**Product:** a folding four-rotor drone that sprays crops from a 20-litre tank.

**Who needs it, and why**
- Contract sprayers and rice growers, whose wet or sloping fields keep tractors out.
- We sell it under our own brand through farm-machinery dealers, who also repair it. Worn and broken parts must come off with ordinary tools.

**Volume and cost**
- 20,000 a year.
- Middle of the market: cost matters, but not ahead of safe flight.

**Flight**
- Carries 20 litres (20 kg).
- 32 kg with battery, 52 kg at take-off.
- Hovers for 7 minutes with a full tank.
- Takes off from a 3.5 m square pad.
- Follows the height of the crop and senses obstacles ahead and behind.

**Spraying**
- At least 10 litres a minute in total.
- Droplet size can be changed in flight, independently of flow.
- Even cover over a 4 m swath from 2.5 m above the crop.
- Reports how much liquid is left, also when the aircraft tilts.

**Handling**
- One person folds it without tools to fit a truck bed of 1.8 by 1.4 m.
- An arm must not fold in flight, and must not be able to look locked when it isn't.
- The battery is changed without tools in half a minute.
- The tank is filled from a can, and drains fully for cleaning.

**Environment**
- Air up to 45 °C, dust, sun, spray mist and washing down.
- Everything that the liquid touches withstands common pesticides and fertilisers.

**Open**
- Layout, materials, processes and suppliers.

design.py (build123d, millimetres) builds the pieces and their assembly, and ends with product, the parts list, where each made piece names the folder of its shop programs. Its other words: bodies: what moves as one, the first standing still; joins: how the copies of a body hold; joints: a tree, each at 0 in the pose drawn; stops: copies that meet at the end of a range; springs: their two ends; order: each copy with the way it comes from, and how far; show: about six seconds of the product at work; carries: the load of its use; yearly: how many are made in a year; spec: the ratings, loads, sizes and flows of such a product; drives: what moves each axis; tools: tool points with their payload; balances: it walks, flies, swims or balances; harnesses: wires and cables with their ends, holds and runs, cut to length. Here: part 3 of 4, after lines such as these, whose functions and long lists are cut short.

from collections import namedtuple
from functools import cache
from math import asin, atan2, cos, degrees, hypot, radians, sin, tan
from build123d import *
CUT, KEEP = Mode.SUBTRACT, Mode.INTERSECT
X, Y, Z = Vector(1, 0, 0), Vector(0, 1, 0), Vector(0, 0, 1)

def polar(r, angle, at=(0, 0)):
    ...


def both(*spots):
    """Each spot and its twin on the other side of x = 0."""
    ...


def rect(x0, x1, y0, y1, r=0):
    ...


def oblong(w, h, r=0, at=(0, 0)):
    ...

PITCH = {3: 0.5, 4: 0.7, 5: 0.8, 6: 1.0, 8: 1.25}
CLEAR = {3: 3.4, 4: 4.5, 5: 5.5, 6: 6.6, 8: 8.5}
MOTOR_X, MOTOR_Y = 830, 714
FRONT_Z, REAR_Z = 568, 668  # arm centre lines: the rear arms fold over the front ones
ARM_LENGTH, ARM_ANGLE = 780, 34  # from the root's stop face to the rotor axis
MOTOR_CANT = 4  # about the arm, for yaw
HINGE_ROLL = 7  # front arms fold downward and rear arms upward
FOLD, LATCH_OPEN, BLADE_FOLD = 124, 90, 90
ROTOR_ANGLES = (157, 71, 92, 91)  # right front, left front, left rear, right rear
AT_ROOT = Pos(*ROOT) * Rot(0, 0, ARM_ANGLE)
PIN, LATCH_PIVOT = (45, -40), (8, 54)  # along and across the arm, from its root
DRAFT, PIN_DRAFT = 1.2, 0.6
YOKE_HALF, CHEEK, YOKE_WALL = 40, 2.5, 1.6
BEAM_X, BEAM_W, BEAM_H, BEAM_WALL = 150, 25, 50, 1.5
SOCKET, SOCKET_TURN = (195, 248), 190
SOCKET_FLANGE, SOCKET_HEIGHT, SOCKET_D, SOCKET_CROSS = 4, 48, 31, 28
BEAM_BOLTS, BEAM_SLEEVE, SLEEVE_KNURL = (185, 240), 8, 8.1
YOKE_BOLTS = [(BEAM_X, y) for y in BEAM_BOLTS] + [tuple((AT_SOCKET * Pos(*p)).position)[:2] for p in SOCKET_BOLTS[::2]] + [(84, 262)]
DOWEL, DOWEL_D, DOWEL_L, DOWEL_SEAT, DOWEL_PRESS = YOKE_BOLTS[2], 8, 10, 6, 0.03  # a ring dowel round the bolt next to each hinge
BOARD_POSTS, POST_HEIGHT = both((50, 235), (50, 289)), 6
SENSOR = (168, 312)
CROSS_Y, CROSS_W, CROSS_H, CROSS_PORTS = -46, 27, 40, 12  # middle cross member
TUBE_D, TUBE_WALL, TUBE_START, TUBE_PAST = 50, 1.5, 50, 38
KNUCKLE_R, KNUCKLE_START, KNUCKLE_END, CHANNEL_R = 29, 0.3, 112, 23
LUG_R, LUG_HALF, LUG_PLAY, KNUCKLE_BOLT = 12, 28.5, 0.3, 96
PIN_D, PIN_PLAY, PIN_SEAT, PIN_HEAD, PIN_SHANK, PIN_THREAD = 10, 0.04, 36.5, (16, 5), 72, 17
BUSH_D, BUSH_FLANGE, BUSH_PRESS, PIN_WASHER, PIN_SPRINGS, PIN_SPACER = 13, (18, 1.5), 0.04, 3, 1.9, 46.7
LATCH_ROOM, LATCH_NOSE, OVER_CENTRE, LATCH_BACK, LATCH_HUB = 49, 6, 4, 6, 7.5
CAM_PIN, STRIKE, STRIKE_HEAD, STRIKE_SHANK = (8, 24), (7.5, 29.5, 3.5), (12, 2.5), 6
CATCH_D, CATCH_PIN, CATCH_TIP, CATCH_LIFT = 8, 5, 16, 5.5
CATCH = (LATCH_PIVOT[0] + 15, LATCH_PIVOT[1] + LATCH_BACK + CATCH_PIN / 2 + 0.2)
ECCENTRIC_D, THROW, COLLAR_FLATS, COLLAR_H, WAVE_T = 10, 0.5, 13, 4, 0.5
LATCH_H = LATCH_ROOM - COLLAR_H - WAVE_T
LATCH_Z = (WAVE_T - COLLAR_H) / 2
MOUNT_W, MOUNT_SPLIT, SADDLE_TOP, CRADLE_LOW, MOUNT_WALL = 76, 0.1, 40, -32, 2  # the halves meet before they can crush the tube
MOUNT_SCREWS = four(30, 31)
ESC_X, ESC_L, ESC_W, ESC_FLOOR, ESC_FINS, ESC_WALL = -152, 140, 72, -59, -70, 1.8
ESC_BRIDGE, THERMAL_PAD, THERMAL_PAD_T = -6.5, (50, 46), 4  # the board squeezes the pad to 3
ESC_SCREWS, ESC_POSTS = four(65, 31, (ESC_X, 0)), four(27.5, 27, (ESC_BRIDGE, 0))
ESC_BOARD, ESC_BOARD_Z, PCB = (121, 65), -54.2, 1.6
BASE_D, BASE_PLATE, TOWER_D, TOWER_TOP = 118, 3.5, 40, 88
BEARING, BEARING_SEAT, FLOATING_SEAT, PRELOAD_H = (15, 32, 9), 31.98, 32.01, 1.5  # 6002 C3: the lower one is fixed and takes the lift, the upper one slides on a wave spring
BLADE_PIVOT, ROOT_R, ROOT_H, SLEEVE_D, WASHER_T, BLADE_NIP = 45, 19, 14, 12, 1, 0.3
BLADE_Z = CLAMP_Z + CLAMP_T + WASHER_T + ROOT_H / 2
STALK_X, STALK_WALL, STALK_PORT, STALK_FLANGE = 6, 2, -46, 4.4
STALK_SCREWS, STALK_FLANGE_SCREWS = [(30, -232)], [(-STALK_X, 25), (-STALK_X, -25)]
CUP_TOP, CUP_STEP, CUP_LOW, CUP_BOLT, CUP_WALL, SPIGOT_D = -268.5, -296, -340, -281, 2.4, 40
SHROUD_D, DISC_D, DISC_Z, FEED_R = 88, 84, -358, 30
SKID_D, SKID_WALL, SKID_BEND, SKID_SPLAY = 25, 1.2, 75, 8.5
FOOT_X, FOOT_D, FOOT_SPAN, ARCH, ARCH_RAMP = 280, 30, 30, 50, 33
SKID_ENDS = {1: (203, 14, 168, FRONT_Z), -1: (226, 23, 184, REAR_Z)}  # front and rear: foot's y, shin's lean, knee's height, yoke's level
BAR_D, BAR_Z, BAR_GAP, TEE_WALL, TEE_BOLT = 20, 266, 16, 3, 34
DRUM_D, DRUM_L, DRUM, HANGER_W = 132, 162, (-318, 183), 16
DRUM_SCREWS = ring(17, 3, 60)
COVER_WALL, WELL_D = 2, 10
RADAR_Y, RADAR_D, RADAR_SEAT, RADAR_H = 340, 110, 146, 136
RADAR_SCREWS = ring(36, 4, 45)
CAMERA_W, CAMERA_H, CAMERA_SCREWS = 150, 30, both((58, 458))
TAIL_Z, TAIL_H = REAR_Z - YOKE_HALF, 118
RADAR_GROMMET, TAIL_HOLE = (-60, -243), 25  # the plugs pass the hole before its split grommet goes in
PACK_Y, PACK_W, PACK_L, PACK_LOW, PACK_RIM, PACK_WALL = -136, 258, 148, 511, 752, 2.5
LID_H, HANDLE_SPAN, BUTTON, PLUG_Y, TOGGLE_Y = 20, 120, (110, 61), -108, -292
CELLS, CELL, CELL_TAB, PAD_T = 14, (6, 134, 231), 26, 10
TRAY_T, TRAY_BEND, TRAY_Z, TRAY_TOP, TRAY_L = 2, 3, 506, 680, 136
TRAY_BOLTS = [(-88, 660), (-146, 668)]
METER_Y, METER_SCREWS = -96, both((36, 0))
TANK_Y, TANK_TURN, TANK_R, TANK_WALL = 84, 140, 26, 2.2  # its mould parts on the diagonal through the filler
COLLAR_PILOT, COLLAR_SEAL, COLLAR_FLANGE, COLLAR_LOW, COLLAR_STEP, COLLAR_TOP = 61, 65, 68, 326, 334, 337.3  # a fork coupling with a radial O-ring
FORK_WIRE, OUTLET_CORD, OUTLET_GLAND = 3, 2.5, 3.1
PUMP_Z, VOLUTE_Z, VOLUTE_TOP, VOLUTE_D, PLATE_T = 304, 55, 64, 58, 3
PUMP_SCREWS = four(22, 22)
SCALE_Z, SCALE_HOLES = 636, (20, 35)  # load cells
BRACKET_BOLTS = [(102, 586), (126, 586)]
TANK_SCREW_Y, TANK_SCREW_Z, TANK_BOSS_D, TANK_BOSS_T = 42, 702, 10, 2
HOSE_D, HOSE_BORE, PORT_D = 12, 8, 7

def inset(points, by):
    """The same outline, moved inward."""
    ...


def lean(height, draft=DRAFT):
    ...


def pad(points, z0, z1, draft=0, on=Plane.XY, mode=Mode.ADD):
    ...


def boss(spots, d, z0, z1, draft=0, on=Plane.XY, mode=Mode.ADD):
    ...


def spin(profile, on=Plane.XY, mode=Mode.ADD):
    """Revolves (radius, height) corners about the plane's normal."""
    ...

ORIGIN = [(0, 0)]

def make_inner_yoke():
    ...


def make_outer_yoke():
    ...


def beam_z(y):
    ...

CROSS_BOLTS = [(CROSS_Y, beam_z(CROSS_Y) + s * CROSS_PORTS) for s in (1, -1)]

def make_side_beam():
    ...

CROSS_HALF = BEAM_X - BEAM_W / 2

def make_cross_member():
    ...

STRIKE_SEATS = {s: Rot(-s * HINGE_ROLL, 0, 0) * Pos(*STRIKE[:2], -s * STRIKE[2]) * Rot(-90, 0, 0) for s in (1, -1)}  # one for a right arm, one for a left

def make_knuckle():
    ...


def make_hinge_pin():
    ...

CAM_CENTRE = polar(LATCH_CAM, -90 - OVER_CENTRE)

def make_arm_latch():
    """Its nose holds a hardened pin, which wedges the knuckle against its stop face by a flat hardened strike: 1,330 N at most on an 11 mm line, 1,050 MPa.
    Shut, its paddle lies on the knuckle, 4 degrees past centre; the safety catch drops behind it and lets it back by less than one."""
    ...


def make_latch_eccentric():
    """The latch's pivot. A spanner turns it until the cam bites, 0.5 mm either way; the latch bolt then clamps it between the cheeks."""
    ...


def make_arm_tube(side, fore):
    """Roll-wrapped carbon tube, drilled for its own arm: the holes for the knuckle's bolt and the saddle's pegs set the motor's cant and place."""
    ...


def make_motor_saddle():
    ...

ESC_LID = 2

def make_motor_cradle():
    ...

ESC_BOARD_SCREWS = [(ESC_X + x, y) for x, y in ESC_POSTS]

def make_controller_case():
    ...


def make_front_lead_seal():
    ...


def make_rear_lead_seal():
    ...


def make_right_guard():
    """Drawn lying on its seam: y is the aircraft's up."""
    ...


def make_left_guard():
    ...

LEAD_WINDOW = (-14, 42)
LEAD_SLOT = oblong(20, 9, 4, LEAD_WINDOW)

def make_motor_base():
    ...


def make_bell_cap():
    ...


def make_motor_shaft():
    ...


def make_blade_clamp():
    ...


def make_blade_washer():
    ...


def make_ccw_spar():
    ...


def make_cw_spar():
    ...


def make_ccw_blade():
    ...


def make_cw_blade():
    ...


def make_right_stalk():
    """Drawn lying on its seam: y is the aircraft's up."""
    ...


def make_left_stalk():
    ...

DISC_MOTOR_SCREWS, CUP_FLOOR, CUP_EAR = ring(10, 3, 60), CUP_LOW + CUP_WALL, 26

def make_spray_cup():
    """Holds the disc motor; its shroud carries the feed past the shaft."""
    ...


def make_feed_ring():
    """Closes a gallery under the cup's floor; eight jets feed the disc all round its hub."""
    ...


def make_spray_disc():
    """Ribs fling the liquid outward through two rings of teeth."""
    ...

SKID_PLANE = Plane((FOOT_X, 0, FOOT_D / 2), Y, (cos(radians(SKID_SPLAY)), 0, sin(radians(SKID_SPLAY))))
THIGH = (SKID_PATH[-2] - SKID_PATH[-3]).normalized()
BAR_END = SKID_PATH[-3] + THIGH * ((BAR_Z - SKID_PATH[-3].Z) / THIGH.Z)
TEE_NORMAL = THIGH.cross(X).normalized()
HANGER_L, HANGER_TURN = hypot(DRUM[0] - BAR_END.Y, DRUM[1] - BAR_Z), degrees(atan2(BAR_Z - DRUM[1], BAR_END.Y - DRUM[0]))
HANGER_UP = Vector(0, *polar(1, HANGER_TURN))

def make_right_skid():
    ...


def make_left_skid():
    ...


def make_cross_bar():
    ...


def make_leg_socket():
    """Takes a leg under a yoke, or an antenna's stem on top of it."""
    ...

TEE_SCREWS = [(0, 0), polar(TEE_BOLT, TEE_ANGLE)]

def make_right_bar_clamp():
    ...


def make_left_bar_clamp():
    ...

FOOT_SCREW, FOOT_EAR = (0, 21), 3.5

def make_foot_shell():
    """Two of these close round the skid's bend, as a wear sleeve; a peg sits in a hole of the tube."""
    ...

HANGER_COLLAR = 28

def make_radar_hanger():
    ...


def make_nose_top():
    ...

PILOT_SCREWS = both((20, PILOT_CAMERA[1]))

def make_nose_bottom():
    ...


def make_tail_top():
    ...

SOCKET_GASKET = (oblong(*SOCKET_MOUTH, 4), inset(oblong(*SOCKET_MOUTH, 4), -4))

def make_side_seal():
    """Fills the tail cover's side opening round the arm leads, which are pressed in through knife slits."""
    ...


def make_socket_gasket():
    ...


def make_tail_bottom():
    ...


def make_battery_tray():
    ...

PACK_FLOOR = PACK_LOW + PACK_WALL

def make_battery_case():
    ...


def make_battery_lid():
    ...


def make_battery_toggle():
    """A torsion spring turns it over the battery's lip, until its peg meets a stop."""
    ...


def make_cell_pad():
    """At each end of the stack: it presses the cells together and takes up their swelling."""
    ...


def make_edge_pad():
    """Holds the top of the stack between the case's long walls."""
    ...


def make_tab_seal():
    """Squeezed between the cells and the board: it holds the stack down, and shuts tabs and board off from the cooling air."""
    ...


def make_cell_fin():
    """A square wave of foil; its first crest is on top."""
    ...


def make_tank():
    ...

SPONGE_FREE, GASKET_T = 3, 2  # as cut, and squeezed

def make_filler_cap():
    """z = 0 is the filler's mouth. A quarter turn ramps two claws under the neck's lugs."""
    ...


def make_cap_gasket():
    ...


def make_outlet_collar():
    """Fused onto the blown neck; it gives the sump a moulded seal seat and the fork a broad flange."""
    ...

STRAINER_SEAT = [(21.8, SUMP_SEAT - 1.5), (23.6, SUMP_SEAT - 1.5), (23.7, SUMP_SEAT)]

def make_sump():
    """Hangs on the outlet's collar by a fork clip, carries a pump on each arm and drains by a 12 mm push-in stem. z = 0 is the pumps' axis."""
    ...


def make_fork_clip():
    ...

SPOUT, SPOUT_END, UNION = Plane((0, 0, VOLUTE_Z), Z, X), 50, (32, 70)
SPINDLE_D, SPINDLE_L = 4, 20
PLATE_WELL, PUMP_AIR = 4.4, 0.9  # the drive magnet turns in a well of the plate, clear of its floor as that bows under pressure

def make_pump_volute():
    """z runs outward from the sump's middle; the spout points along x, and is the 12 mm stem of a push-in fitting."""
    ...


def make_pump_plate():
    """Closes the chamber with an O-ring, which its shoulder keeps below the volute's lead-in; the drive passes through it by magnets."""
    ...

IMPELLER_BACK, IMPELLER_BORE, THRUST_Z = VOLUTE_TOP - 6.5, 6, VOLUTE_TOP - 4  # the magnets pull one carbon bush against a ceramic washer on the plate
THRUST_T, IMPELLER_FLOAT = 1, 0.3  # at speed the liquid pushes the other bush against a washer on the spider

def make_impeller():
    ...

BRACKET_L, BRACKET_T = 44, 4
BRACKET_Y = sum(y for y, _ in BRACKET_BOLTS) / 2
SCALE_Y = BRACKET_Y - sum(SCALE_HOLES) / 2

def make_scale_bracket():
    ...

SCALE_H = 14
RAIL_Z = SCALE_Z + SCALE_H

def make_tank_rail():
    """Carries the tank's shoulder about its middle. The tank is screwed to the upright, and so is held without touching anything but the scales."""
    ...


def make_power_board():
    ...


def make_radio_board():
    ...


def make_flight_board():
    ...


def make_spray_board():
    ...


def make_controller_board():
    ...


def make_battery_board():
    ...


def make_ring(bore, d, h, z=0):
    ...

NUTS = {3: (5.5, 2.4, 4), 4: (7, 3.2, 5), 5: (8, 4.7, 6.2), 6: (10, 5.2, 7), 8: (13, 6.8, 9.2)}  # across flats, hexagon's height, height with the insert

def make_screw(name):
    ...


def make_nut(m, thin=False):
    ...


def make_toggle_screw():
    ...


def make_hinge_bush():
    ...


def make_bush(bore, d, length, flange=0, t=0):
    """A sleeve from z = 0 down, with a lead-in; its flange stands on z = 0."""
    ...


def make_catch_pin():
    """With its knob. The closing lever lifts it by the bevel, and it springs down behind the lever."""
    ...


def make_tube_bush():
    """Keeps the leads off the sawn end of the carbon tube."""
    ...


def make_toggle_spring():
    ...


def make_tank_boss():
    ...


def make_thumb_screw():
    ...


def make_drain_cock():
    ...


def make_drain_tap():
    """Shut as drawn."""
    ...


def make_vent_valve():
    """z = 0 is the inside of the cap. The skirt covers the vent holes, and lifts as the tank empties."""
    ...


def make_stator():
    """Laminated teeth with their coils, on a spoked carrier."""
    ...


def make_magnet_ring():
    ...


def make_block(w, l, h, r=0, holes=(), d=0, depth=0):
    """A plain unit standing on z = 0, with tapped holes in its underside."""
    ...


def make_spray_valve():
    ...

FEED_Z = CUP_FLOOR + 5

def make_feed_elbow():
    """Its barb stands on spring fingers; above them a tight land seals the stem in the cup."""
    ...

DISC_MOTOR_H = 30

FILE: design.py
def make_disc_motor():
    with BuildPart() as motor:
        spin([(3.05, 0), (17.5, 0, 1), (17.5, DISC_MOTOR_H, 2), (0, DISC_MOTOR_H), (0, 24), (3.05, 24)])
        boss(DISC_MOTOR_SCREWS, 3, 0, 7, mode=CUT)
    return motor.part


def make_disc_motor_shaft():
    end = DISC_Z + 3 - CUP_FLOOR
    with BuildPart() as shaft:
        boss(ORIGIN, 6, end, 23.9)
        pad(rect(2.5, 4, -4, 4), end, end + 8.5, mode=CUT)
        boss(ORIGIN, 3, end, end + 7, mode=CUT)
    return shaft.part


PUMP_MOTOR_L = 58


def make_pump_motor():
    with BuildPart() as motor:
        spin([(0, 0), (27, 0), (27, PUMP_MOTOR_L - 4, 4), (14, PUMP_MOTOR_L - 4), (13, PUMP_MOTOR_L), (0, PUMP_MOTOR_L)])
        pad(oblong(60, 60, 6), 0, 4)
        for turn in (-24, -8, 8, 24):
            with PolarLocations(0, 4, turn):
                pad(rect(26, 36, -1, 1), 8, PUMP_MOTOR_L - 9)
        boss(ORIGIN, 42, 0, 40, mode=CUT)
        boss(PUMP_SCREWS, 3.8, 0, 4, mode=CUT)
    return motor.part


def make_pump_rotor():
    face = PUMP_AIR - PLATE_WELL
    with BuildPart() as rotor:
        spin([(0, PUMP_AIR), (5, PUMP_AIR), (5, face), (20, face), (20, 0.5), (20.95, 0.5), (20.95, 39.9), (0, 39.9)])
    return rotor.part


def make_hose_union():
    (near, far), r = UNION, HOSE_D / 2 - 0.04
    with BuildPart() as union:
        spin([(r, near), (9, near), (9, near + 3), (10.5, near + 3, 1), (10.5, far - 3, 1), (9, far - 3), (9, far), (HOSE_BORE / 2, far), (HOSE_BORE / 2, SPOUT_END), (r, SPOUT_END)])  # with the hose's end in it
    return union.part


def make_o_ring(bore, cord):
    with BuildPart() as seal:
        Torus((bore + cord) / 2, cord / 2)
    return seal.part


STRAINER_PRESS = 0.08


def make_strainer():
    with BuildPart() as strainer:
        spin([(STRAINER_SEAT[1][0] + STRAINER_PRESS / 2, 0), (STRAINER_SEAT[2][0] + STRAINER_PRESS / 2, 1.5), (20, 1.5), (17, 40), (0, 40), (0, 39), (16, 39), (19, 0)])
        with PolarLocations(0, 24):
            pad(rect(14, 21, -0.8, 0.8), 5, 37, mode=CUT)
    return strainer.part


def make_button_boot():
    """Snaps into the lid; its plunger stands over the switch."""
    with BuildPart() as boot:
        boss(ORIGIN, 6, 0, PCB + SWITCH_H + 0.5 - LID_H, 2)
        spin([(0, -PACK_WALL - 2.7), (5.5, -PACK_WALL - 2.7), (6.5, -PACK_WALL), (6, -PACK_WALL), (6, 0), (9, 0), (9, 4, 2), (0, 4)])
    return boot.part


def make_grommet(bore, hole):
    r = hole / 2
    with BuildPart() as grommet:
        spin([(bore / 2, -2), (r + 2, -2, 1), (r + 2, 0), (r, 0), (r, COVER_WALL), (r + 0.9, COVER_WALL), (r - 0.5, COVER_WALL + 2.5), (bore / 2, COVER_WALL + 2.5)])
    return grommet.part


def make_lead_bush():
    """Lines the slot that the motor's leads pass; a barb at each end snaps under the base."""
    deck = SADDLE_TOP + BASE_PLATE
    with BuildPart() as bush:
        pad(LEAD_SLOT, SADDLE_TOP, deck)
        pad(inset(LEAD_SLOT, -1.2), deck, deck + 0.8)
        pad(oblong(21.2, 6, 2.5, LEAD_WINDOW), SADDLE_TOP, SADDLE_TOP - 1.2, 25)
        pad(inset(LEAD_SLOT, 0.7), SADDLE_TOP - 2, deck + 1, mode=CUT)
    return bush.part


METER, METER_IN, METER_OUT = (136, 44, 34), VOLUTE_Z, 72


def make_flow_meter():
    """Hangs from z = 0: two channels, each with its inlet below and its outlet at the side."""
    with BuildPart() as meter:
        pad(oblong(*METER[:2], 8), 0, -METER[2])
        boss(both((METER_IN, 0)), 18, -METER[2], -METER[2] - 14)
        boss([(0, -20)], 18, -METER_OUT, METER_OUT, on=Plane.YZ)
        boss(METER_SCREWS, 4, 0, -9, mode=CUT)
        boss(both((METER_IN, 0)), PORT_D, -15, -METER[2] - 14, mode=CUT)
        for s in (1, -1):
            boss([(0, -20)], PORT_D - 0.5, s * METER_IN, s * METER_OUT, on=Plane.YZ, mode=CUT)
    return meter.part


def make_load_cell():
    with BuildPart() as cell:
        pad(oblong(13, 84), 0, SCALE_H)
        for z in (0, SCALE_H - 1):
            pad(rect(-7, 7, -43 if z == 0 else -12, 5 if z == 0 else 43), z, z + 1, mode=CUT)
        boss(both((4, SCALE_H / 2)), 9, -7, 7, on=Plane.YZ, mode=CUT)
        boss([(0, y) for y in SCALE_HOLES], 4, 0, SCALE_H, mode=CUT)
        boss([(0, -y) for y in SCALE_HOLES], CLEAR[4], 0, SCALE_H, mode=CUT)
    return cell.part


def make_cell():
    with BuildPart() as cell:
        pad(oblong(*CELL[:2], 1), 0, CELL[2])
        for s in (1, -1):
            pad(oblong(0.94, 23.6, at=(0, s * CELL_TAB)), CELL[2], PACK_RIM + PCB + 1 - PACK_FLOOR)  # a foil tab with its solder
    return cell.part


BLADES, BLADE_SLOT, SIGNAL_PINS, SIGNAL_SLOT = both((13, 0), (21, 0)), (2.2, 12.4), [(0, 4), (0, -4)], (1.2, 2.4)
POWER_TOP = REAR_Z + YOKE_HALF + POST_HEIGHT + PCB
PLUG_H, PLUG_GAP, BLADE_L = 18, 1.5, 13.5  # the pack stands on its feet, never on the connector
SHROUD_TOP = TAIL_Z + TAIL_H - COVER_WALL - GASKET_T


def make_battery_plug():
    """Its sprung contacts float 1.2 each way in their funnels."""
    with BuildPart() as plug:
        pad(oblong(60, 20, 3), 0, -PLUG_H)
        for spots, w, l in ((BLADES, 2, 12), (SIGNAL_PINS, 1, 2)):
            with Locations(*spots):
                pad(oblong(w + 2.4, l + 2.4), -4, -PLUG_H, -3, mode=CUT)
                for s in (1, -1):
                    pad(rect(s * (w / 2 + 0.02), s * (w / 2 + 2), -l / 2, l / 2), -9, -13)
    return plug.part


def make_battery_socket():
    """Four blades and two CAN pins, in a closed well whose rim seals against the tail cover's roof."""
    floor, top = PACK_RIM - PLUG_H - PLUG_GAP - POWER_TOP, SHROUD_TOP - POWER_TOP
    mouth, rim = SOCKET_GASKET
    with BuildPart() as socket:
        pad(oblong(60, 20, 3), 0, floor)
        pad(inset(mouth, -1.5), floor - 2, top)
        pad(rim, top - 2, top)
        pad(mouth, floor, top, mode=CUT)
        for spots, w, l in ((BLADES, 2, 12), (SIGNAL_PINS, 1, 2)):
            with Locations(*spots):
                pad(oblong(w, l), floor, floor + BLADE_L - 1)
                pad(oblong(w, l), floor + BLADE_L - 1, floor + BLADE_L, 20)
    return socket.part


def make_handle():
    half = HANDLE_SPAN / 2
    with BuildPart() as handle:
        pad([(half + 7, 0), (half + 7, 30, 14), (-half - 7, 30, 14), (-half - 7, 0), (7 - half, 0), (7 - half, 22, 6), (half - 7, 22, 6), (half - 7, 0)], -10, 10, on=Plane.XZ)
        boss(both((half, 0)), 5, 0, 11, mode=CUT)
    return handle.part


def make_top_radar():
    r = RADAR_D / 2
    with BuildPart() as radar:
        spin([(0, 0), (r - 8, 0), (r - 1, 14), (r - 1, 34), (r + 1, 34), (r + 1, 40), (r, 40), (r - 2, RADAR_H, 12), (0, RADAR_H)])
        boss(RADAR_SCREWS, 4, 0, 9, mode=CUT)
    return radar.part

def make_drum_radar():
    """Its scanning motor is in the ribbed end, at -z."""
    r, half = DRUM_D / 2, DRUM_L / 2
    with BuildPart() as radar:
        spin([(0, -half), (38, -half, 3), (42, 14 - half), (r - 4, 18 - half, 4), (r - 2, 36 - half), (r + 1, 36 - half), (r + 1, 42 - half), (r, 42 - half), (r - 1, half - 3, 16), (30, half - 3), (29, half), (0, half)])
        with PolarLocations(0, 12):
            pad([(38, 4 - half), (r - 8, 14 - half), (r - 8, 20 - half), (38, 20 - half)], -1.2, 1.2, on=Plane.XZ)
        for s in (1, -1):
            boss(DRUM_SCREWS, 4, s * half, s * (half - 9), mode=CUT)
    return radar.part


ANTENNA_PORT = (21, 0, 56)


def make_rtk_antenna():
    with BuildPart() as antenna:
        spin([(0, SOCKET_FLANGE), (SKID_D / 2, SOCKET_FLANGE), (SKID_D / 2, SOCKET_HEIGHT + 0.5), (21, SOCKET_HEIGHT + 0.5), (21, 62), (20, 86, 4), (0, 86)])
        boss([(0, SOCKET_CROSS)], CLEAR[5], -20, 20, on=Plane.XZ, mode=CUT)
    return antenna.part


def make_aerial():
    with BuildPart() as aerial:
        spin([(0, 9), (4, 9), (4, 0), (7, 0), (7, -14, 3), (0, -14)])
        spin([(0, 0), (5.5, 0), (4.5, 76, 3), (0, 76)], Plane((0, 0, -9), z_dir=(0, *polar(1, -107))))
    return aerial.part


def make_stereo_camera():
    """Two lenses, with a lamp outboard of each."""
    with BuildPart() as camera:
        pad(oblong(CAMERA_W, CAMERA_H, 3), -446, -497, on=Plane.XZ)
        for x, d in ((32, 14), (60, 20)):
            boss(both((x, 0)), d + 4, -497, -500, on=Plane.XZ)
            boss(both((x, 0)), d, -500, -497.5, 30, Plane.XZ, CUT)
        for s in (1, -1):
            boss(CAMERA_SCREWS, 4, s * CAMERA_H / 2, s * 5, mode=CUT)
    return camera.part


def make_pilot_camera():
    with BuildPart() as camera:
        pad(oblong(60, 44, 8), 0, -12)
        for s in (1, -1):
            pad([(-16, -10), (-16, -52, 14), (16, -52, 14), (16, -10)], s * 23, s * 29, on=Plane.YZ)
        spin([(0, -23), (21, -23, 5), (21, 23, 5), (0, 23)], Plane((0, 0, -36), Y, X))
        spin([(0, 0), (12, 0), (12, 30), (9, 30), (7, 28), (0, 28)], Plane((0, 0, -36), z_dir=(0, *polar(1, -15))))
        boss([(x, 0) for x, _ in PILOT_SCREWS], 4, 0, -10, mode=CUT)
    return camera.part


DAMPER_H = 8


def make_damper():
    with BuildPart() as damper:
        spin([(0, -6), (1.5, -6), (1.5, 0), (4, 0), (3.2, DAMPER_H / 2), (4, DAMPER_H), (1.5, DAMPER_H), (1.5, 2.5), (0, 2.5)])
    return damper.part


# ================================================================ pieces
BLACK, DARK, SLATE, GREY, PALE = "#1d1e21 plastic", "#3d3e46 plastic", "#565a62 plastic", "#8d8f90 plastic", "#aaa6a3 plastic"
BLACK_PAINT, DARK_PAINT, FRAME_PAINT = "#25262b paint", "#3b3e45 paint", "#77787a paint"
DIE_CAST, PROFILE, NYLON = "aluminium A380", "aluminium 6063-T6", "PA6-GF30"
PIECES, SHAPES = {}, {}


def made(name, shape, material, finish, **more):
    PIECES[name], SHAPES[name] = {"folder": name.lower().replace(" ", "_"), "material": material, "finish": finish, **more}, shape


def bought(name, shape, sold_as, finish=None, material=None, grams=None, **more):
    told = {"bought": sold_as, "finish": finish, "material": material, "grams": grams, **more}
    PIECES[name], SHAPES[name] = {k: v for k, v in told.items() if v}, shape


def thread(d, start, end, male=False):
    return {"male": male, "d": d, "pitch": PITCH[d], "from": list(start), "to": list(end)}


def threads(d, spots, z0, z1):
    return [thread(d, (*p, z0), (*p, z1)) for p in spots]


made("Inner yoke", make_inner_yoke, DIE_CAST, DARK_PAINT)
made("Outer yoke", make_outer_yoke, DIE_CAST, DARK_PAINT)
made("Side beam", make_side_beam, "aluminium 6061-T6", FRAME_PAINT)
made("Cross member", make_cross_member, PROFILE, FRAME_PAINT)
made("Knuckle", make_knuckle, DIE_CAST, DARK_PAINT)
made("Hinge pin", make_hinge_pin, "stainless steel 420", "stainless steel", threads=[thread(8, (0, 0, -PIN_SHANK), (0, 0, -PIN_SHANK - PIN_THREAD), True)])
made("Arm latch", make_arm_latch, "aluminium 6061-T6", "dark grey anodised aluminium")
made("Latch eccentric", make_latch_eccentric, "stainless steel 304", "stainless steel")
made("Motor saddle", make_motor_saddle, DIE_CAST, DARK_PAINT)
made("Motor cradle", make_motor_cradle, DIE_CAST, DARK_PAINT)
made("Controller case", make_controller_case, DIE_CAST, DARK_PAINT)
made("Front lead seal", make_front_lead_seal, "silicone", "black rubber")
made("Rear lead seal", make_rear_lead_seal, "silicone", "black rubber")
made("Right guard", make_right_guard, "PA6", DARK)
made("Left guard", make_left_guard, "PA6", DARK)
made("Motor base", make_motor_base, DIE_CAST, "#8b8a94 paint")
made("Bell cap", make_bell_cap, DIE_CAST, BLACK_PAINT)
made("Motor shaft", make_motor_shaft, "stainless steel 420", "stainless steel")
made("Blade clamp", make_blade_clamp, "aluminium 6061-T6", "black anodised aluminium")
made("Blade washer", make_blade_washer, "acetal (POM)", PALE)
made("CCW spar", make_ccw_spar, "PA6-CF30", BLACK)
made("CW spar", make_cw_spar, "PA6-CF30", BLACK)
made("CCW blade", make_ccw_blade, "PA6-CF30", BLACK)
made("CW blade", make_cw_blade, "PA6-CF30", BLACK)
made("Right stalk", make_right_stalk, NYLON, SLATE)
made("Left stalk", make_left_stalk, NYLON, SLATE)
made("Spray cup", make_spray_cup, NYLON, DARK)
made("Feed ring", make_feed_ring, NYLON, DARK)
made("Spray disc", make_spray_disc, "acetal (POM)", BLACK)
made("Right skid", make_right_skid, "aluminium 6061-T6", DARK_PAINT)
made("Left skid", make_left_skid, "aluminium 6061-T6", DARK_PAINT)
made("Cross bar", make_cross_bar, "aluminium 6061-T6", DARK_PAINT)
made("Leg socket", make_leg_socket, DIE_CAST, DARK_PAINT)
made("Right bar clamp", make_right_bar_clamp, NYLON, DARK)
made("Left bar clamp", make_left_bar_clamp, NYLON, DARK)
made("Foot shell", make_foot_shell, "PA6", DARK)
made("Radar hanger", make_radar_hanger, NYLON, DARK)
made("Nose top", make_nose_top, "ASA", PALE)
made("Nose bottom", make_nose_bottom, "ASA", "#4c4b4a plastic")
made("Tail top", make_tail_top, "ASA", PALE)
made("Tail bottom", make_tail_bottom, "ASA", PALE)
made("Side seal", make_side_seal, "foam", "black foam")  # closed-cell EPDM sponge
made("Socket gasket", make_socket_gasket, "foam", "black foam")  # closed-cell EPDM sponge
made("Battery tray", make_battery_tray, "aluminium 5052-H32", DARK_PAINT)
made("Battery case", make_battery_case, "PC-ABS V0", DARK)
made("Battery lid", make_battery_lid, "PC-ABS V0", GREY)
made("Battery toggle", make_battery_toggle, NYLON, DARK)
made("Cell pad", make_cell_pad, "foam", "black foam")
made("Edge pad", make_edge_pad, "foam", "black foam")
made("Tab seal", make_tab_seal, "foam", "black foam")  # closed-cell silicone sponge
made("Cell fin", make_cell_fin, "aluminium 3003-H14", "aluminium")
made("Tank", make_tank, "HDPE", "#c2a548 plastic")
made("Filler cap", make_filler_cap, "PP", SLATE)
made("Cap gasket", make_cap_gasket, "foam", "black foam")  # closed-cell FKM sponge
made("Outlet collar", make_outlet_collar, "HDPE", DARK)
made("Sump", make_sump, "PP-GF30", DARK)
made("Pump volute", make_pump_volute, "PP-GF30", DARK)
made("Pump plate", make_pump_plate, "PP-GF30", GREY)
made("Impeller", make_impeller, "PPS-GF40", BLACK)
made("Scale bracket", make_scale_bracket, PROFILE, DARK_PAINT)
made("Tank rail", make_tank_rail, PROFILE, FRAME_PAINT)
made("Power board", make_power_board, "FR4", "green")
made("Radio board", make_radio_board, "FR4", "green")
made("Flight board", make_flight_board, "FR4", "green")
made("Spray board", make_spray_board, "FR4", "green")
made("Controller board", make_controller_board, "FR4", "green")
made("Battery board", make_battery_board, "FR4", "green")

OUTRUNNER = "frameless brushless outrunner motor 100 x 33, 48 rpm/V, 52 V 4000 W"
DISC_MOTOR = "sealed brushless motor 35 x 30 with driver, 52 V 100 W"
PUMP_MOTOR = "brushless pump motor with driver and drive magnet, 52 V 100 W"
SENSOR_SIZE, SWITCH_H = (18, 11, 7), 5
CATCH_UNIT = "press-in spring latch 8 x 15, bevelled 5 mm pin, 6 N"
DRAIN_COCK = "push-in drain cock 12 mm"
ARMS = (("right front", 1, 1), ("left front", -1, 1), ("left rear", -1, -1), ("right rear", 1, -1))
for title, *place in ARMS:
    bought(f"{title.capitalize()} arm tube", lambda place=place: make_arm_tube(*place), "carbon fibre tube 50 x 47, cut to length and drilled", "#2b2d33 plastic", "carbon fibre", 270)
bought("Tube bush", make_tube_bush, "ribbed open bush for 47 mm tube", BLACK, "PA6", 3)
bought("Stator", make_stator, OUTRUNNER, "copper", "steel", 880)
bought("Magnet ring", make_magnet_ring, OUTRUNNER, DARK_PAINT, "steel", 600)
bought("Bearing inner", lambda: make_ring(BEARING[0], 20.4, BEARING[2]), "BEARING 6002")  # sealed on both sides
bought("Bearing outer", lambda: make_ring(20.5, BEARING[1], BEARING[2]), "BEARING 6002")
bought("Bearing spacer", lambda: make_ring(15.1, 18, TOWER_TOP - SADDLE_TOP - 2 * BEARING[2]), "ground spacer sleeve 18 x 15.1 x 30", "stainless steel", "stainless steel 304", 18)
bought("Bearing spring", lambda: make_ring(28, 31.7, PRELOAD_H), "wave spring washer 28 x 31.7, 3 free, 90 N at 1.5", "stainless steel", "stainless spring steel 301", 0.6)
bought("Shaft retainer", lambda: make_ring(6.4, 18, 1.6), "ISO7093 M6 large washer", "stainless steel", "stainless steel 304", 3)
bought("Hinge bush", make_hinge_bush, "flanged solid bronze bush 10 x 13 x 7.5", "bronze", "bronze", 5)  # reamed to 10 H7 once pressed in, then greased
bought("Blade sleeve", lambda: make_ring(6.1, SLEEVE_D, ROOT_H + 2 * WASHER_T - BLADE_NIP), "spacer sleeve 12 x 6.1 x 15.7", "stainless steel", "stainless steel 304", 10)  # short, so that the lock nut sets the blade's friction
bought("Clamp spacer", lambda: make_ring(6.1, SLEEVE_D, ROOT_H + 2 * WASHER_T), "aluminium spacer 12 x 6.1 x 16", "black anodised aluminium", "aluminium", 3.6)
bought("Beam sleeve", lambda: make_bush(5.2, SLEEVE_KNURL, BEAM_W, 11, 1), "knurled headed compression limiter 8 x 5.2 x 25", "aluminium", "aluminium", 2.2)
bought("Yoke sleeve", lambda: make_bush(5.2, SLEEVE_KNURL, BEAM_H), "knurled compression limiter 8 x 5.2 x 50", "aluminium", "aluminium", 4)
bought("Ring dowel", lambda: make_bush(5.5, DOWEL_D + DOWEL_PRESS, DOWEL_L), "ground hollow dowel 8 x 5.5 x 10", "stainless steel", "stainless steel 420", 2)
bought("Latch magnet", lambda: make_ring(0, CAM_PIN[0], 3), "MAGNET 8x3")
bought("Cam pin", lambda: make_bush(0, *CAM_PIN), "hardened dowel ISO 8734 C 8 x 24", "stainless steel", "stainless steel 420", 9)
bought("Latch strike", lambda: make_bush(0, STRIKE_SHANK + DOWEL_PRESS, 5, *STRIKE_HEAD), "hardened flat rest button 12 x 2.5, ground shank 6", "stainless steel", "stainless steel 420", 3)
bought("Catch body", lambda: make_bush(CATCH_PIN + 0.05, CATCH_D + 0.06, 15, 11, 3), CATCH_UNIT, "stainless steel", "stainless steel 303", 5)
bought("Catch pin", make_catch_pin, CATCH_UNIT, BLACK, "stainless steel 303", 5)
bought("Lock sensor", lambda: make_block(*SENSOR_SIZE, 1, ORIGIN, 3, 6), "potted Hall sensor 3.3 V", BLACK, "PBT-GF30", 4, threads=threads(3, ORIGIN, 0, 6))
bought("Thermal pad", lambda: make_block(*THERMAL_PAD, THERMAL_PAD_T), "soft thermal gap pad 50 x 46 x 4", "grey rubber", "silicone", 22)
bought("Spray valve", make_spray_valve, "solenoid valve 12 V 4 W with push-in ports for 12 mm hose", DARK, "PP", 85)
bought("Feed elbow", make_feed_elbow, "push-in elbow 45 degrees, slit 8 mm snap-in stem", DARK, "acetal (POM)", 6)
bought("Disc motor", make_disc_motor, DISC_MOTOR, BLACK_PAINT, "aluminium", 70, threads=threads(3, DISC_MOTOR_SCREWS, 0, 7))
bought("Disc motor shaft", make_disc_motor_shaft, DISC_MOTOR, "stainless steel", "stainless steel 316", 9, threads=threads(3, ORIGIN, DISC_Z + 3 - CUP_FLOOR, DISC_Z + 10 - CUP_FLOOR))
bought("Pump motor", make_pump_motor, PUMP_MOTOR, "#5c5868 paint", "aluminium", 170)
bought("Pump rotor", make_pump_rotor, PUMP_MOTOR, "steel", "steel", 90)
bought("Impeller magnet", lambda: make_ring(10.05, 40, 3), "sealed ring magnet 40 x 10 x 3, 8 poles", "black", "PPS-GF40", 20)
bought("Pump spindle", lambda: make_ring(0, SPINDLE_D, SPINDLE_L), "ceramic spindle 4 x 20", "white", "ceramic", 1)
bought("Thrust washer", lambda: make_ring(SPINDLE_D + 0.05, 9.4, THRUST_T), "ceramic thrust washer 4 x 9.4 x 1", "white", "ceramic", 0.2)
bought("Impeller bush", lambda: make_bush(SPINDLE_D + 0.06, IMPELLER_BORE + 0.08, 3.5, 9.4, THRUST_T), "flanged carbon bush 4 x 6 x 4.5", "black", "carbon graphite", 0.2)
bought("Pump seal", lambda: make_o_ring(49, 2), "ORING 49x2", material="rubber FKM")
bought("Outlet seal", lambda: make_o_ring(COLLAR_PILOT, OUTLET_CORD), "ORING 61x2.5", material="rubber FKM")
bought("Drain cock", make_drain_cock, DRAIN_COCK, DARK, "PP", 11)
bought("Drain tap", make_drain_tap, DRAIN_COCK, DARK, "PP", 3)
bought("Tank boss", make_tank_boss, "spin-weld tank boss with a closed M5 brass thread", DARK, "HDPE", 3, threads=threads(5, ORIGIN, TANK_BOSS_T, -8.5))
bought("Thumb screw", make_thumb_screw, "thumb screw M5 x 12 with a knurled nylon head and a locking patch", BLACK, "stainless steel 304", 4, threads=[thread(5, (0, 0, 0), (0, 0, -12), True)])
bought("Hose union", make_hose_union, "straight push-in union 12 mm", DARK, "acetal (POM)", 14)
bought("Strainer", make_strainer, "cone strainer 47 x 40, 50 mesh", "stainless steel", "stainless steel 316", 12)
bought("Fork clip", make_fork_clip, "fork clip 3 x 57 for sprayer fittings", "stainless steel", "stainless spring steel 301", 10)
bought("Vent valve", make_vent_valve, "umbrella vent valve 26, opens at 5 mbar", "black rubber", "rubber FKM", 1.2)
bought("Flow meter", make_flow_meter, "two-channel electromagnetic flow meter 12 V 1 W", DARK, "PP", 190, threads=threads(4, METER_SCREWS, 0, -9))
bought("Load cell", make_load_cell, "bar load cell 50 kg", "aluminium", "aluminium", 34, threads=threads(4, [(0, y) for y in SCALE_HOLES], 0, SCALE_H - 1))
bought("Cell", make_cell, "lithium pouch cell 3.73 V 13 Ah", "aluminium", grams=335)
bought("Battery plug", make_battery_plug, "blade connector receptacle 200 A, board mount", BLACK, "PBT-GF30 V0", 55)
bought("Battery socket", make_battery_socket, "blade connector header 200 A, board mount", BLACK, "PBT-GF30 V0", 60)
bought("Battery button", make_button_boot, "silicone boot 12 mm with plunger", "black rubber", "silicone", 3)
bought("Handle", make_handle, "bridge handle 120, M5", DARK, NYLON, 40, threads=threads(5, both((HANDLE_SPAN / 2, 0)), 0, 11))
bought("Top radar", make_top_radar, "omnidirectional radar 12 V 12 W", GREY, "PC", 480, threads=threads(4, RADAR_SCREWS, 0, 9))
bought("Drum radar", make_drum_radar, "downward and rearward radar 12 V 4 W", GREY, "PC", 450, threads=[t for s in (1, -1) for t in threads(4, DRUM_SCREWS, s * DRUM_L / 2, s * (DRUM_L / 2 - 9))])
bought("RTK antenna", make_rtk_antenna, "active helical GNSS antenna on a 25 mm stem", GREY, "PC", 40)
bought("Aerial", make_aerial, "rod aerial 2.4 and 5.8 GHz, M8 stud", BLACK, "PC", 14, threads=[thread(8, (0, 0, 0), (0, 0, 9), True)])
bought("Stereo camera", make_stereo_camera, "stereo camera with two lamps 12 V 10 W, 100BASE-T1", BLACK_PAINT, "aluminium", 170, threads=[t for s in (1, -1) for t in threads(4, CAMERA_SCREWS, s * CAMERA_H / 2, s * 5)])
bought("Pilot camera", make_pilot_camera, "tilting pilot camera 12 V 3 W, 100BASE-T1", BLACK, "PC", 90, threads=threads(4, [(x, 0) for x, _ in PILOT_SCREWS], 0, -10))
bought("Damper", make_damper, "rubber bobbin mount 8 x 8, M3", "black rubber", "rubber NR", 2, threads=[thread(3, (0, 0, 0), (0, 0, -6), True), thread(3, (0, 0, DAMPER_H), (0, 0, 2.5))])
bought("Lead bush", make_lead_bush, "oval rubber grommet 20 x 9", "black rubber", "rubber EPDM", 0.3)
bought("Grommet", lambda: make_grommet(14, 18), "rubber grommet 14 x 18", "black rubber", "rubber EPDM", 1.5)
bought("Split grommet", lambda: make_grommet(13, TAIL_HOLE), "split rubber grommet 13 x 25", "black rubber", "rubber EPDM", 3)
bought("Pin washer", lambda: make_ring(8.2, 17, PIN_WASHER), "hardened thrust washer 8.2 x 17 x 3", "stainless steel", "stainless steel 420", 4)
bought("Pin springs", lambda: make_ring(8.2, 16, PIN_SPRINGS), "nested pair of disc springs DIN 2093 A16, 2.15 free, 2000 N at 1.9", "stainless steel", "stainless spring steel 301", 2)
bought("Pin spacer", lambda: make_ring(PIN_D + 0.1, 14, PIN_SPACER, -PIN_SPACER / 2), "aluminium spacer 14 x 10.1, cut to length", "aluminium", "aluminium", 9)
bought("Latch spring", lambda: make_ring(10.3, 14.5, WAVE_T), "wave spring washer 10.3 x 14.5 x 0.2, 1.3 free, 40 N at 0.5", "stainless steel", "stainless spring steel 301", 0.2)
bought("Toggle insert", lambda: make_ring(4, 5, 6, -6), "INSERT M4x6")
bought("Toggle screw", make_toggle_screw, "shoulder screw 5 x 4, M4", "stainless steel", "stainless steel 304", 3, threads=[thread(4, (0, 0, 0), (0, 0, -6), True)])
bought("Toggle spring", make_toggle_spring, "torsion spring 1 x 12.4, 5 coils, fitted with 40 degrees of preload, 0.03 N m", "stainless steel", "stainless spring steel 301", 1.5)
bought("Aerial nut", lambda: make_nut(8, True), "ISO4035 M8")
for size in NUTS:
    bought(f"Nut M{size}", lambda m=size: make_nut(m), f"ISO10511 M{size}")
SCREWS = {  # through bolts take lock nuts; other screws that end in metal come with a locking patch
    "Yoke bolt": "ISO4762 M5x90", "Socket bolt": "ISO4762 M5x100", "Beam screw": "ISO7380 M5x35", "Cross bolt": "ISO7380 M5x40", "Knuckle bolt": "ISO4762 M5x70", "Latch bolt": "ISO4762 M6x90",
    "Mount screw": "ISO4762 M5x80", "Clamp screw": "ISO7380 M6x35", "Blade bolt": "ISO7380 M6x35", "Shaft screw": "ISO7380 M6x12", "Handle screw": "ISO7380 M5x12", "Bar bolt": "ISO7380 M4x40",
    "Rail screw": "ISO7380 M4x20", "Screw M4x14": "ISO7380 M4x14", "Screw M4x10": "ISO7380 M4x10", "Cup bolt": "ISO4762 M4x60", "Stalk screw": "ISO7380 M4x12",
    "Screw M3x16": "ISO7380 M3x16", "Screw M3x8": "ISO7380 M3x8", "Board screw": "ISO7380 M3x6", "Lid screw": "TAPPING 2.9x13", "Pump screw": "TAPPING 3.5x19"}
for title, size in SCREWS.items():
    bought(title, lambda name=size: make_screw(name), size)


# ================================================================ assembly, in the order of its steps
PLACES, BODIES, STEPS = {name: [] for name in PIECES}, {"frame": []}, [[]]
JOINS, JOINTS, STOPS, SPRINGS, DRIVES, TAIL_SCREWS = [], [], [], [], [], []
FLIP = Rot(180, 0, 0)


def spot(at, x=0, y=0, z=0):
    return list((at * Pos(x, y, z)).position)


def heading(at, way=Z):
    return list(((at * Pos(way)).position - at.position).normalized())


def put(piece, at, way=Z, travel=60, body="frame", together=False):
    """Adds a copy that comes in from way, in its own axes."""
    PLACES[piece].append(at)
    name = f"{piece}-{len(PLACES[piece])}"
    BODIES.setdefault(body, []).append(name)
    if together:
        STEPS[-1][-1]["put"].append(name)
    else:
        STEPS[-1].append({"put": [name], "from": heading(at, way), "travel": travel} if any("put" in step for step in STEPS[-1]) else {"put": [name]})
    return name


def begin():
    STEPS.append([])


def fit(group, way=Z, travel=100):
    """Ends the group begun last, and fits it."""
    steps = STEPS.pop()
    STEPS[0].append({"group": group, "steps": steps})
    STEPS[-1].append({"put": ["@" + group], "from": list(way), "travel": travel} if any("put" in step for step in STEPS[-1]) else {"put": ["@" + group]})


def screws(piece, at, spots=ORIGIN, z=0, way=1, body="frame"):
    length = float(SCREWS[piece].split("x")[1])
    return [put(piece, at * Pos(*p, z) * Rot(0 if way > 0 else 180, 0, 0), Z, 16 if piece == "Board screw" else length + 2, body, k > 0) for k, p in enumerate(spots)]


def bolts(piece, at, spots, head, nut, body="frame"):
    """Through bolts with lock nuts, between two heights."""
    way = 1 if head > nut else -1
    names = screws(piece, at, spots, head, way, body)
    for k, p in enumerate(spots):
        put("Nut " + SCREWS[piece].split()[1].split("x")[0], at * Pos(*p, nut) * Rot(180 if way > 0 else 0, 0, 0), Z, 18, body, k > 0)
    return names


def join(a, b, how):
    JOINS.append([a, b, how])


def locked(names, part):
    for name in names:
        join(name, part, "glue")  # medium thread locker, which a key undoes


def hinge(name, on, at, way=Z, **more):
    JOINTS.append({"name": name, "type": "hinge", "on": on, "moves": name, "at": spot(at), "axis": heading(at, way), **more})


def upright(at):
    return at if heading(at)[2] > 0 else at * FLIP


FRONT, REAR, TAIL = Pos(0, 0, FRONT_Z), Pos(0, 0, REAR_Z) * FLIP, Pos(0, 0, TAIL_Z)
SIDEWAYS = Location(Plane.YZ)
Corner = namedtuple("Corner", "name end side fore hand root knuckle tip turn")


def corner(name, side, fore, turn):
    end = FRONT if fore > 0 else REAR
    root = end * Rot(0, 0 if side > 0 else 180, 0) * AT_ROOT
    outward = fore * (ARM_ANGLE if side > 0 else 180 - ARM_ANGLE)
    tip = Pos(side * MOTOR_X, fore * MOTOR_Y, end.position.Z) * Rot(0, 0, outward) * Rot(side * fore * MOTOR_CANT, 0, 0)
    return Corner(name, end, side, fore, side * fore, root, root * Rot(side * HINGE_ROLL, 0, 0), tip, turn)


CORNERS = [corner(*row, turn) for row, turn in zip(ARMS, ROTOR_ANGLES)]


def at_socket(c, way):
    """A socket under (-1) or on top of (1) a yoke."""
    x, y = polar(1, SOCKET_TURN)
    return Location(Plane((c.side * SOCKET[0], c.fore * SOCKET[1], c.end.position.Z + way * YOKE_HALF), (c.side * x, c.fore * y, 0), Z * way))


def yoke_half(end, way, label):
    begin()
    half = put("Inner yoke" if way > 0 else "Outer yoke", end)
    for c in (c for c in CORNERS if c.end is end):
        join(put("Hinge bush", c.knuckle * Pos(*PIN) * Rot(0 if way * c.side > 0 else 180, 0, 0) * Pos(0, 0, LUG_HALF), -Z, 40), half, "press")
        if way < 0:
            at = end * Pos(c.side * SENSOR[0], SENSOR[1], CHEEK - YOKE_HALF)
            put("Lock sensor", at)
            screws("Screw M3x8", at, z=-CHEEK, way=-1)
            dowel = put("Ring dowel", end * Pos(c.side * DOWEL[0], DOWEL[1], DOWEL_L / 2), Z, 20)
            join(dowel, half, "press")
            if c.side > 0:  # the left dowel slips into its slot
                join(dowel, half.replace("Outer", "Inner"), "press")
    fit(label, heading(end, Z * way))


def sleeve_head(side, way):
    """The x of the heads of the sleeves on one face of a beam."""
    return side * BEAM_X + way * (BEAM_W / 2 + 1)


def sleeved_beam(side):
    """A beam with the pressed-in sleeves that keep its bolts from crushing it."""
    begin()
    beam = put("Side beam", Pos(side * BEAM_X, 0, 0))
    seats = [("Yoke sleeve", Pos(side * BEAM_X, c.fore * y, c.end.position.Z + BEAM_H / 2)) for c in CORNERS if c.side == side for y in BEAM_BOLTS]
    for spots, way in ((CROSS_BOLTS + TRAY_BOLTS, side), (BRACKET_BOLTS, -side)):
        seats += [("Beam sleeve", Location(Plane((side * BEAM_X + way * BEAM_W / 2, *p), z_dir=X * way))) for p in spots]
    for piece, at in seats:
        join(put(piece, at), beam, "press")
    fit(f"beam {side}", X * side)


def build_frame():
    put("Cross member", Pos(0, CROSS_Y, beam_z(CROSS_Y)))
    for s in (1, -1):
        sleeved_beam(s)
        screws("Beam screw", SIDEWAYS, CROSS_BOLTS, sleeve_head(s, s), s)
    yoke_half(FRONT, 1, "front upper yoke")
    yoke_half(FRONT, -1, "front lower yoke")
    yoke_half(REAR, -1, "rear upper yoke")
    yoke_half(REAR, 1, "rear lower yoke")
    for c in CORNERS:
        level = Pos(0, 0, c.end.position.Z)
        spots = [(c.side * x, c.fore * y) for x, y in YOKE_BOLTS]
        bolts("Yoke bolt", level, spots[::4], YOKE_HALF, -YOKE_HALF)
        for way in (-1,) if c.fore > 0 else (-1, 1):
            put("Leg socket", at_socket(c, way))
        bolts("Socket bolt", level, spots[1:4], YOKE_HALF + SOCKET_FLANGE * (c.fore < 0), -YOKE_HALF - SOCKET_FLANGE)
    begin()
    put("Battery tray", Pos(0, PACK_Y))
    put("Flow meter", Pos(0, METER_Y, TRAY_Z), -Z)
    screws("Screw M4x10", Pos(0, METER_Y), METER_SCREWS, TRAY_Z + TRAY_T)
    fit("tray", -Z, 200)
    for s in (1, -1):
        bolts("Beam screw", SIDEWAYS, TRAY_BOLTS, s * (CROSS_HALF - TRAY_T), sleeve_head(s, s))
        cell, turned = Pos(s * BEAM_X, SCALE_Y, SCALE_Z), Rot(0, 0, 0 if s > 0 else 180)
        begin()
        put("Load cell", cell)
        put("Tank rail", Pos(s * BEAM_X, TANK_Y, RAIL_Z) * turned)
        screws("Rail screw", cell, [(0, -y) for y in SCALE_HOLES], 1, -1)
        put("Scale bracket", Pos(s * BEAM_X, BRACKET_Y) * turned, -Z)
        screws("Screw M4x14", cell, [(0, y) for y in SCALE_HOLES], -BRACKET_T, -1)
        fit(f"scale {s}", X * s)
        bolts("Cross bolt", SIDEWAYS, BRACKET_BOLTS, sleeve_head(s, -s), s * (BEAM_X + BEAM_W / 2 + BRACKET_T))


def socket_bolt(at):
    r = SOCKET_D / 2 - lean(SOCKET_CROSS - SOCKET_FLANGE - 4, PIN_DRAFT)
    bolts("Cross bolt", at * Location(Plane.XZ), [(0, SOCKET_CROSS)], r, -r)


AT_DRUM = Location(Plane((0, *DRUM), HANGER_UP, X))


def build_landing_gear():
    put("Right skid", Pos(), -Z)
    put("Left skid", Pos(), -Z)
    for c in CORNERS:
        socket_bolt(at_socket(c, -1))
        normal = Vector(c.side * SKID_PLANE.z_dir.X, 0, SKID_PLANE.z_dir.Z)
        foot = Location(Plane((c.side * FOOT_X, c.fore * SKID_ENDS[c.fore][0], FOOT_D / 2), Y * c.side, normal))
        for turn in (0, 180):
            put("Foot shell", foot * Rot(0, turn, 0), Z, 30)
        bolts("Screw M4x14", foot, [FOOT_SCREW], FOOT_EAR, -FOOT_EAR)
    tees = {}
    for s in (1, -1):
        along, normal = Vector(s * THIGH.X, THIGH.Y, THIGH.Z), TEE_NORMAL * s
        tees[s] = Location(Plane((s * BAR_END.X, BAR_END.Y, BAR_Z), along.cross(normal), normal))
    halves = {1: "Right bar clamp", -1: "Left bar clamp"}
    for s in (1, -1):
        put(halves[s], tees[s], Z * s, 30)
    begin()
    put("Drum radar", AT_DRUM)
    for s in (1, -1):
        hanger = AT_DRUM * Rot(0 if s > 0 else 180, 0, 0) * Pos(0, 0, DRUM_L / 2)
        put("Radar hanger", hanger, Z, 170)
        screws("Screw M4x10", hanger, DRUM_SCREWS, 3)
        if s > 0:
            put("Cross bar", Pos(0, BAR_END.Y, BAR_Z), X, 350)
        r = s * (HANGER_COLLAR / 2 - lean(HANGER_W / 2 - 3.5, PIN_DRAFT))
        bolts("Bar bolt", hanger * Location(Plane.XZ), [(HANGER_L, HANGER_W / 2)], -r, r)
    fit("radar bar", -TEE_NORMAL, 150)
    for s in (1, -1):
        put(halves[-s], tees[s], Z * -s, 30)
        for p, d in zip(TEE_SCREWS, (SKID_D, BAR_D)):
            bolts("Bar bolt", tees[s], [p], -s * (d / 2 + TEE_WALL), s * (d / 2 + TEE_WALL))


def build_motor(c):
    arm, rotor, spun = c.name + " arm", c.name + " rotor", c.tip * Rot(0, 0, c.turn)
    begin()
    base, upper = put("Motor base", c.tip, body=arm), c.tip * Pos(0, 0, TOWER_TOP - BEARING[2])
    put("Bearing spring", upper * Pos(0, 0, -PRELOAD_H), Z, 20, arm)
    join(put("Lead bush", c.tip, Z, 10, arm), base, "snap")
    stator = put("Stator", c.tip, body=arm)
    join(stator, base, "glue")
    begin()
    cap = put("Bell cap", spun, body=rotor)
    shaft = put("Motor shaft", spun, Z, 70, rotor)
    join(shaft, cap, "press")
    put("Bearing outer", upper, -Z, 60, arm)
    join(shaft, put("Bearing inner", upper, body=rotor, together=True), "press")
    put("Bearing spacer", spun * Pos(0, 0, SADDLE_TOP + BEARING[2]), -Z, 50, rotor)
    magnets = put("Magnet ring", spun, -Z, 70, rotor)
    join(magnets, cap, "glue")
    fit(c.name + " bell", heading(c.tip))
    lower = c.tip * Pos(0, 0, SADDLE_TOP)  # pressed in by a drift that bears on both rings
    join(put("Bearing outer", lower, -Z, 20, arm), base, "press")
    join(shaft, put("Bearing inner", lower, body=rotor, together=True), "press")
    put("Shaft retainer", spun * Pos(0, 0, SADDLE_TOP - 1.6), -Z, 10, rotor)
    locked(screws("Shaft screw", spun, z=SADDLE_TOP - 1.6, way=-1, body=rotor), shaft)
    fit(c.name + " motor", heading(c.tip))
    hinge(rotor, arm, c.tip * Pos(0, 0, BLADE_Z), Z * c.hand)
    # 0.199 N m an ampere: 45 A without end (1.5 kW of the motor's 4), and the controller's limit of 80 A for seconds. The speed is without load.
    DRIVES.append({"joint": rotor, "by": [stator, magnets], "rated": 9, "peak": 16, "speed": 15000, "brake": False})


def at_head(c):
    return c.tip * Pos(STALK_X, 0, 0)

LYING = Location(Plane.XZ)


def close_spray_head(c):
    arm, disc, head = c.name + " arm", c.name + " disc", at_head(c)
    half = put("Left stalk", head * LYING, body=arm)
    STEPS[-1][-1] = {"put": [half], "path": [[24 * v for v in heading(head, way)] for way in (Y, Y - Z, Y)]}
    bolts("Screw M3x16", head * LYING, STALK_SCREWS, 5, -5, arm)
    screws("Stalk screw", head, STALK_FLANGE_SCREWS[:1], CRADLE_LOW - STALK_FLANGE, -1, arm)
    begin()
    cup = put("Spray cup", head, body=arm)
    join(put("Feed ring", head, -Z, 20, arm), cup, "weld")  # ultrasonic, drawn as welded
    motor = [put("Disc motor", head * Pos(0, 0, CUP_FLOOR), Z, 100, arm), put("Disc motor shaft", head * Pos(0, 0, CUP_FLOOR), body=disc, together=True)]
    screws("Screw M3x8", head, DISC_MOTOR_SCREWS, CUP_LOW, -1, arm)
    join(put("Feed elbow", head * Pos(FEED_R, 0, FEED_Z), Z, 80, arm), cup, "snap")
    put("Spray disc", head, -Z, 30, disc)
    locked(screws("Screw M3x8", head, z=DISC_Z, way=-1, body=disc), motor[1])
    fit(c.name + " atomiser", heading(head, -Z))
    bolts("Cup bolt", head * LYING, [(0, CUP_BOLT)], CUP_EAR, -CUP_EAR, arm)
    hinge(disc, arm, head * Pos(0, 0, DISC_Z), Z * c.hand)
    DRIVES.append({"joint": disc, "by": motor, "rated": 0.09, "peak": 0.15, "speed": 84000, "brake": False})


def stowed(c):
    """Blades folded together and trailing, catch lifted, latch open."""
    hub = (c.hand * 50 - c.turn) * c.hand % 360
    return {c.name + " rotor": hub, c.name + " blade 1": c.hand * BLADE_FOLD, c.name + " blade 2": -c.hand * BLADE_FOLD, c.name + " catch": CATCH_LIFT, c.name + " latch": LATCH_OPEN}


def build_arm(c):
    arm, latch, inner = c.name + " arm", c.name + " latch", f"Inner yoke-{1 if c.fore > 0 else 2}"
    begin()
    tube = put(f"{c.name.capitalize()} arm tube", c.tip, body=arm)
    join(put("Tube bush", c.tip * Pos(TUBE_PAST, 0) * SIDEWAYS, Z, 20, arm), tube, "press")
    knuckle = put("Knuckle", c.knuckle, -X, 80, arm)
    join(tube, knuckle, "glue")
    join(put("Latch strike", c.knuckle * STRIKE_SEATS[c.side], Z, 15, arm), knuckle, "press")
    bolts("Knuckle bolt", upright(c.knuckle), [(KNUCKLE_BOLT, 0)], KNUCKLE_R + 1, -KNUCKLE_R - 1, arm)
    put("Motor saddle", c.tip, body=arm)
    put("Motor cradle", c.tip, -Z, body=arm)
    build_motor(c)
    locked(screws("Mount screw", c.tip, MOUNT_SCREWS, CRADLE_LOW, -1, arm), f"Motor base-{CORNERS.index(c) + 1}")
    if c.fore < 0:
        put("Right stalk", at_head(c) * LYING, -Y, body=arm)
        screws("Stalk screw", at_head(c), STALK_FLANGE_SCREWS[1:], CRADLE_LOW - STALK_FLANGE, -1, arm)
        put("Spray valve", at_head(c), Y, 40, arm)
    fit(arm, heading(c.root, X), 120)
    pin = upright(c.knuckle * Pos(*PIN))
    # The lugs slide in with play; the nut then draws the cheeks onto lugs and spacer through disc springs: no end play, and friction that keeps a folded arm folded: 5.8 N m at a coefficient of 0.2, but 2.9 at the 0.1 of greased flanges, which must be tested.
    put("Pin spacer", c.knuckle * Pos(*PIN), Vector(1, -1), 60, arm)
    put("Hinge pin", pin * Pos(0, 0, PIN_SEAT), Z, 100)
    put("Pin washer", pin * FLIP * Pos(0, 0, PIN_SEAT), Z, 25)
    put("Pin springs", pin * FLIP * Pos(0, 0, PIN_SEAT + PIN_WASHER), Z, 25)
    put("Nut M8", pin * FLIP * Pos(0, 0, PIN_SEAT + PIN_WASHER + PIN_SPRINGS), Z, 25)
    bolt = c.root * Pos(*LATCH_PIVOT)
    pivot, sleeve = bolt * Pos(THROW, 0, c.side * LATCH_Z), bolt * Pos(THROW, 0) * Rot(0 if c.side > 0 else 180, 0, 0)
    begin()
    lever = put("Arm latch", pivot, body=latch)
    join(put("Cam pin", pivot * Pos(*CAM_CENTRE, CAM_PIN[1] / 2), Z, 50, latch), lever, "glue")
    join(put("Latch magnet", pivot * Pos(*CAM_CENTRE, -c.side * (LATCH_H / 2 - 1.5) - 1.5), Z * -c.side, 10, latch), lever, "glue")
    put("Latch eccentric", sleeve)
    spring = put("Latch spring", sleeve * Pos(0, 0, -LATCH_ROOM / 2), -Z, 10)
    fit(latch, heading(pivot, Vector(1, 1)), 80)
    bolts("Latch bolt", upright(bolt), ORIGIN, YOKE_HALF, -YOKE_HALF)
    seat, catch = c.root * Pos(*CATCH) * Rot(0, 0 if c.side > 0 else 180, 0), c.name + " catch"
    unit = [put("Catch body", seat * Pos(0, 0, YOKE_HALF), Z, 30), put("Catch pin", seat, body=catch, together=True)]
    join(unit[0], inner, "press")
    JOINTS.append({"name": catch, "type": "slide", "on": "frame", "moves": catch, "at": spot(seat, z=YOKE_HALF), "axis": heading(seat), "range": [0, CATCH_LIFT], "holds_by": unit})
    first = stowed(c)
    if c.fore < 0:
        ahead = next(k for k in CORNERS if k.side == c.side and k.fore > 0)
        first = {**stowed(ahead), ahead.name + " arm": FOLD, **first}
    hinge(arm, "frame", c.knuckle * Pos(*PIN), -Z, range=[0, FOLD], after=first, holds_by=[lever, knuckle])  # the cam is drawn just touching, and is set 0.15 tighter
    hinge(latch, "frame", pivot, range=[0, LATCH_OPEN], after={catch: CATCH_LIFT}, holds_by=[spring, lever])
    STOPS.extend({"joint": joint, "at": at, "between": pair} for joint, at, pair in (
        (arm, 0, [knuckle, inner]), (arm, FOLD, [knuckle, inner]), (latch, 0, [lever, knuckle]), (latch, LATCH_OPEN, [lever, inner])))


def build_controller(c):
    arm = c.name + " arm"
    begin()
    case = put("Controller case", c.tip, body=arm)
    put("Thermal pad", c.tip * Pos(ESC_X + ESC_BRIDGE, 0, ESC_FLOOR + ESC_WALL), body=arm)
    put("Controller board", c.tip * Pos(ESC_X, 0, ESC_BOARD_Z), body=arm)
    screws("Board screw", c.tip, ESC_BOARD_SCREWS, ESC_BOARD_Z + PCB, body=arm)
    seal = put("Front lead seal" if c.fore > 0 else "Rear lead seal", c.tip, Z, 30, arm)
    for part in (seal, f"Motor cradle-{CORNERS.index(c) + 1}"):
        join(case, part, "glue")  # a formed-in-place silicone gasket, all round the rim and the mouth
    fit(c.name + " controller", heading(c.tip, -Z), 50)
    screws("Screw M3x8", c.tip, ESC_SCREWS, CRADLE_LOW + ESC_LID, body=arm)
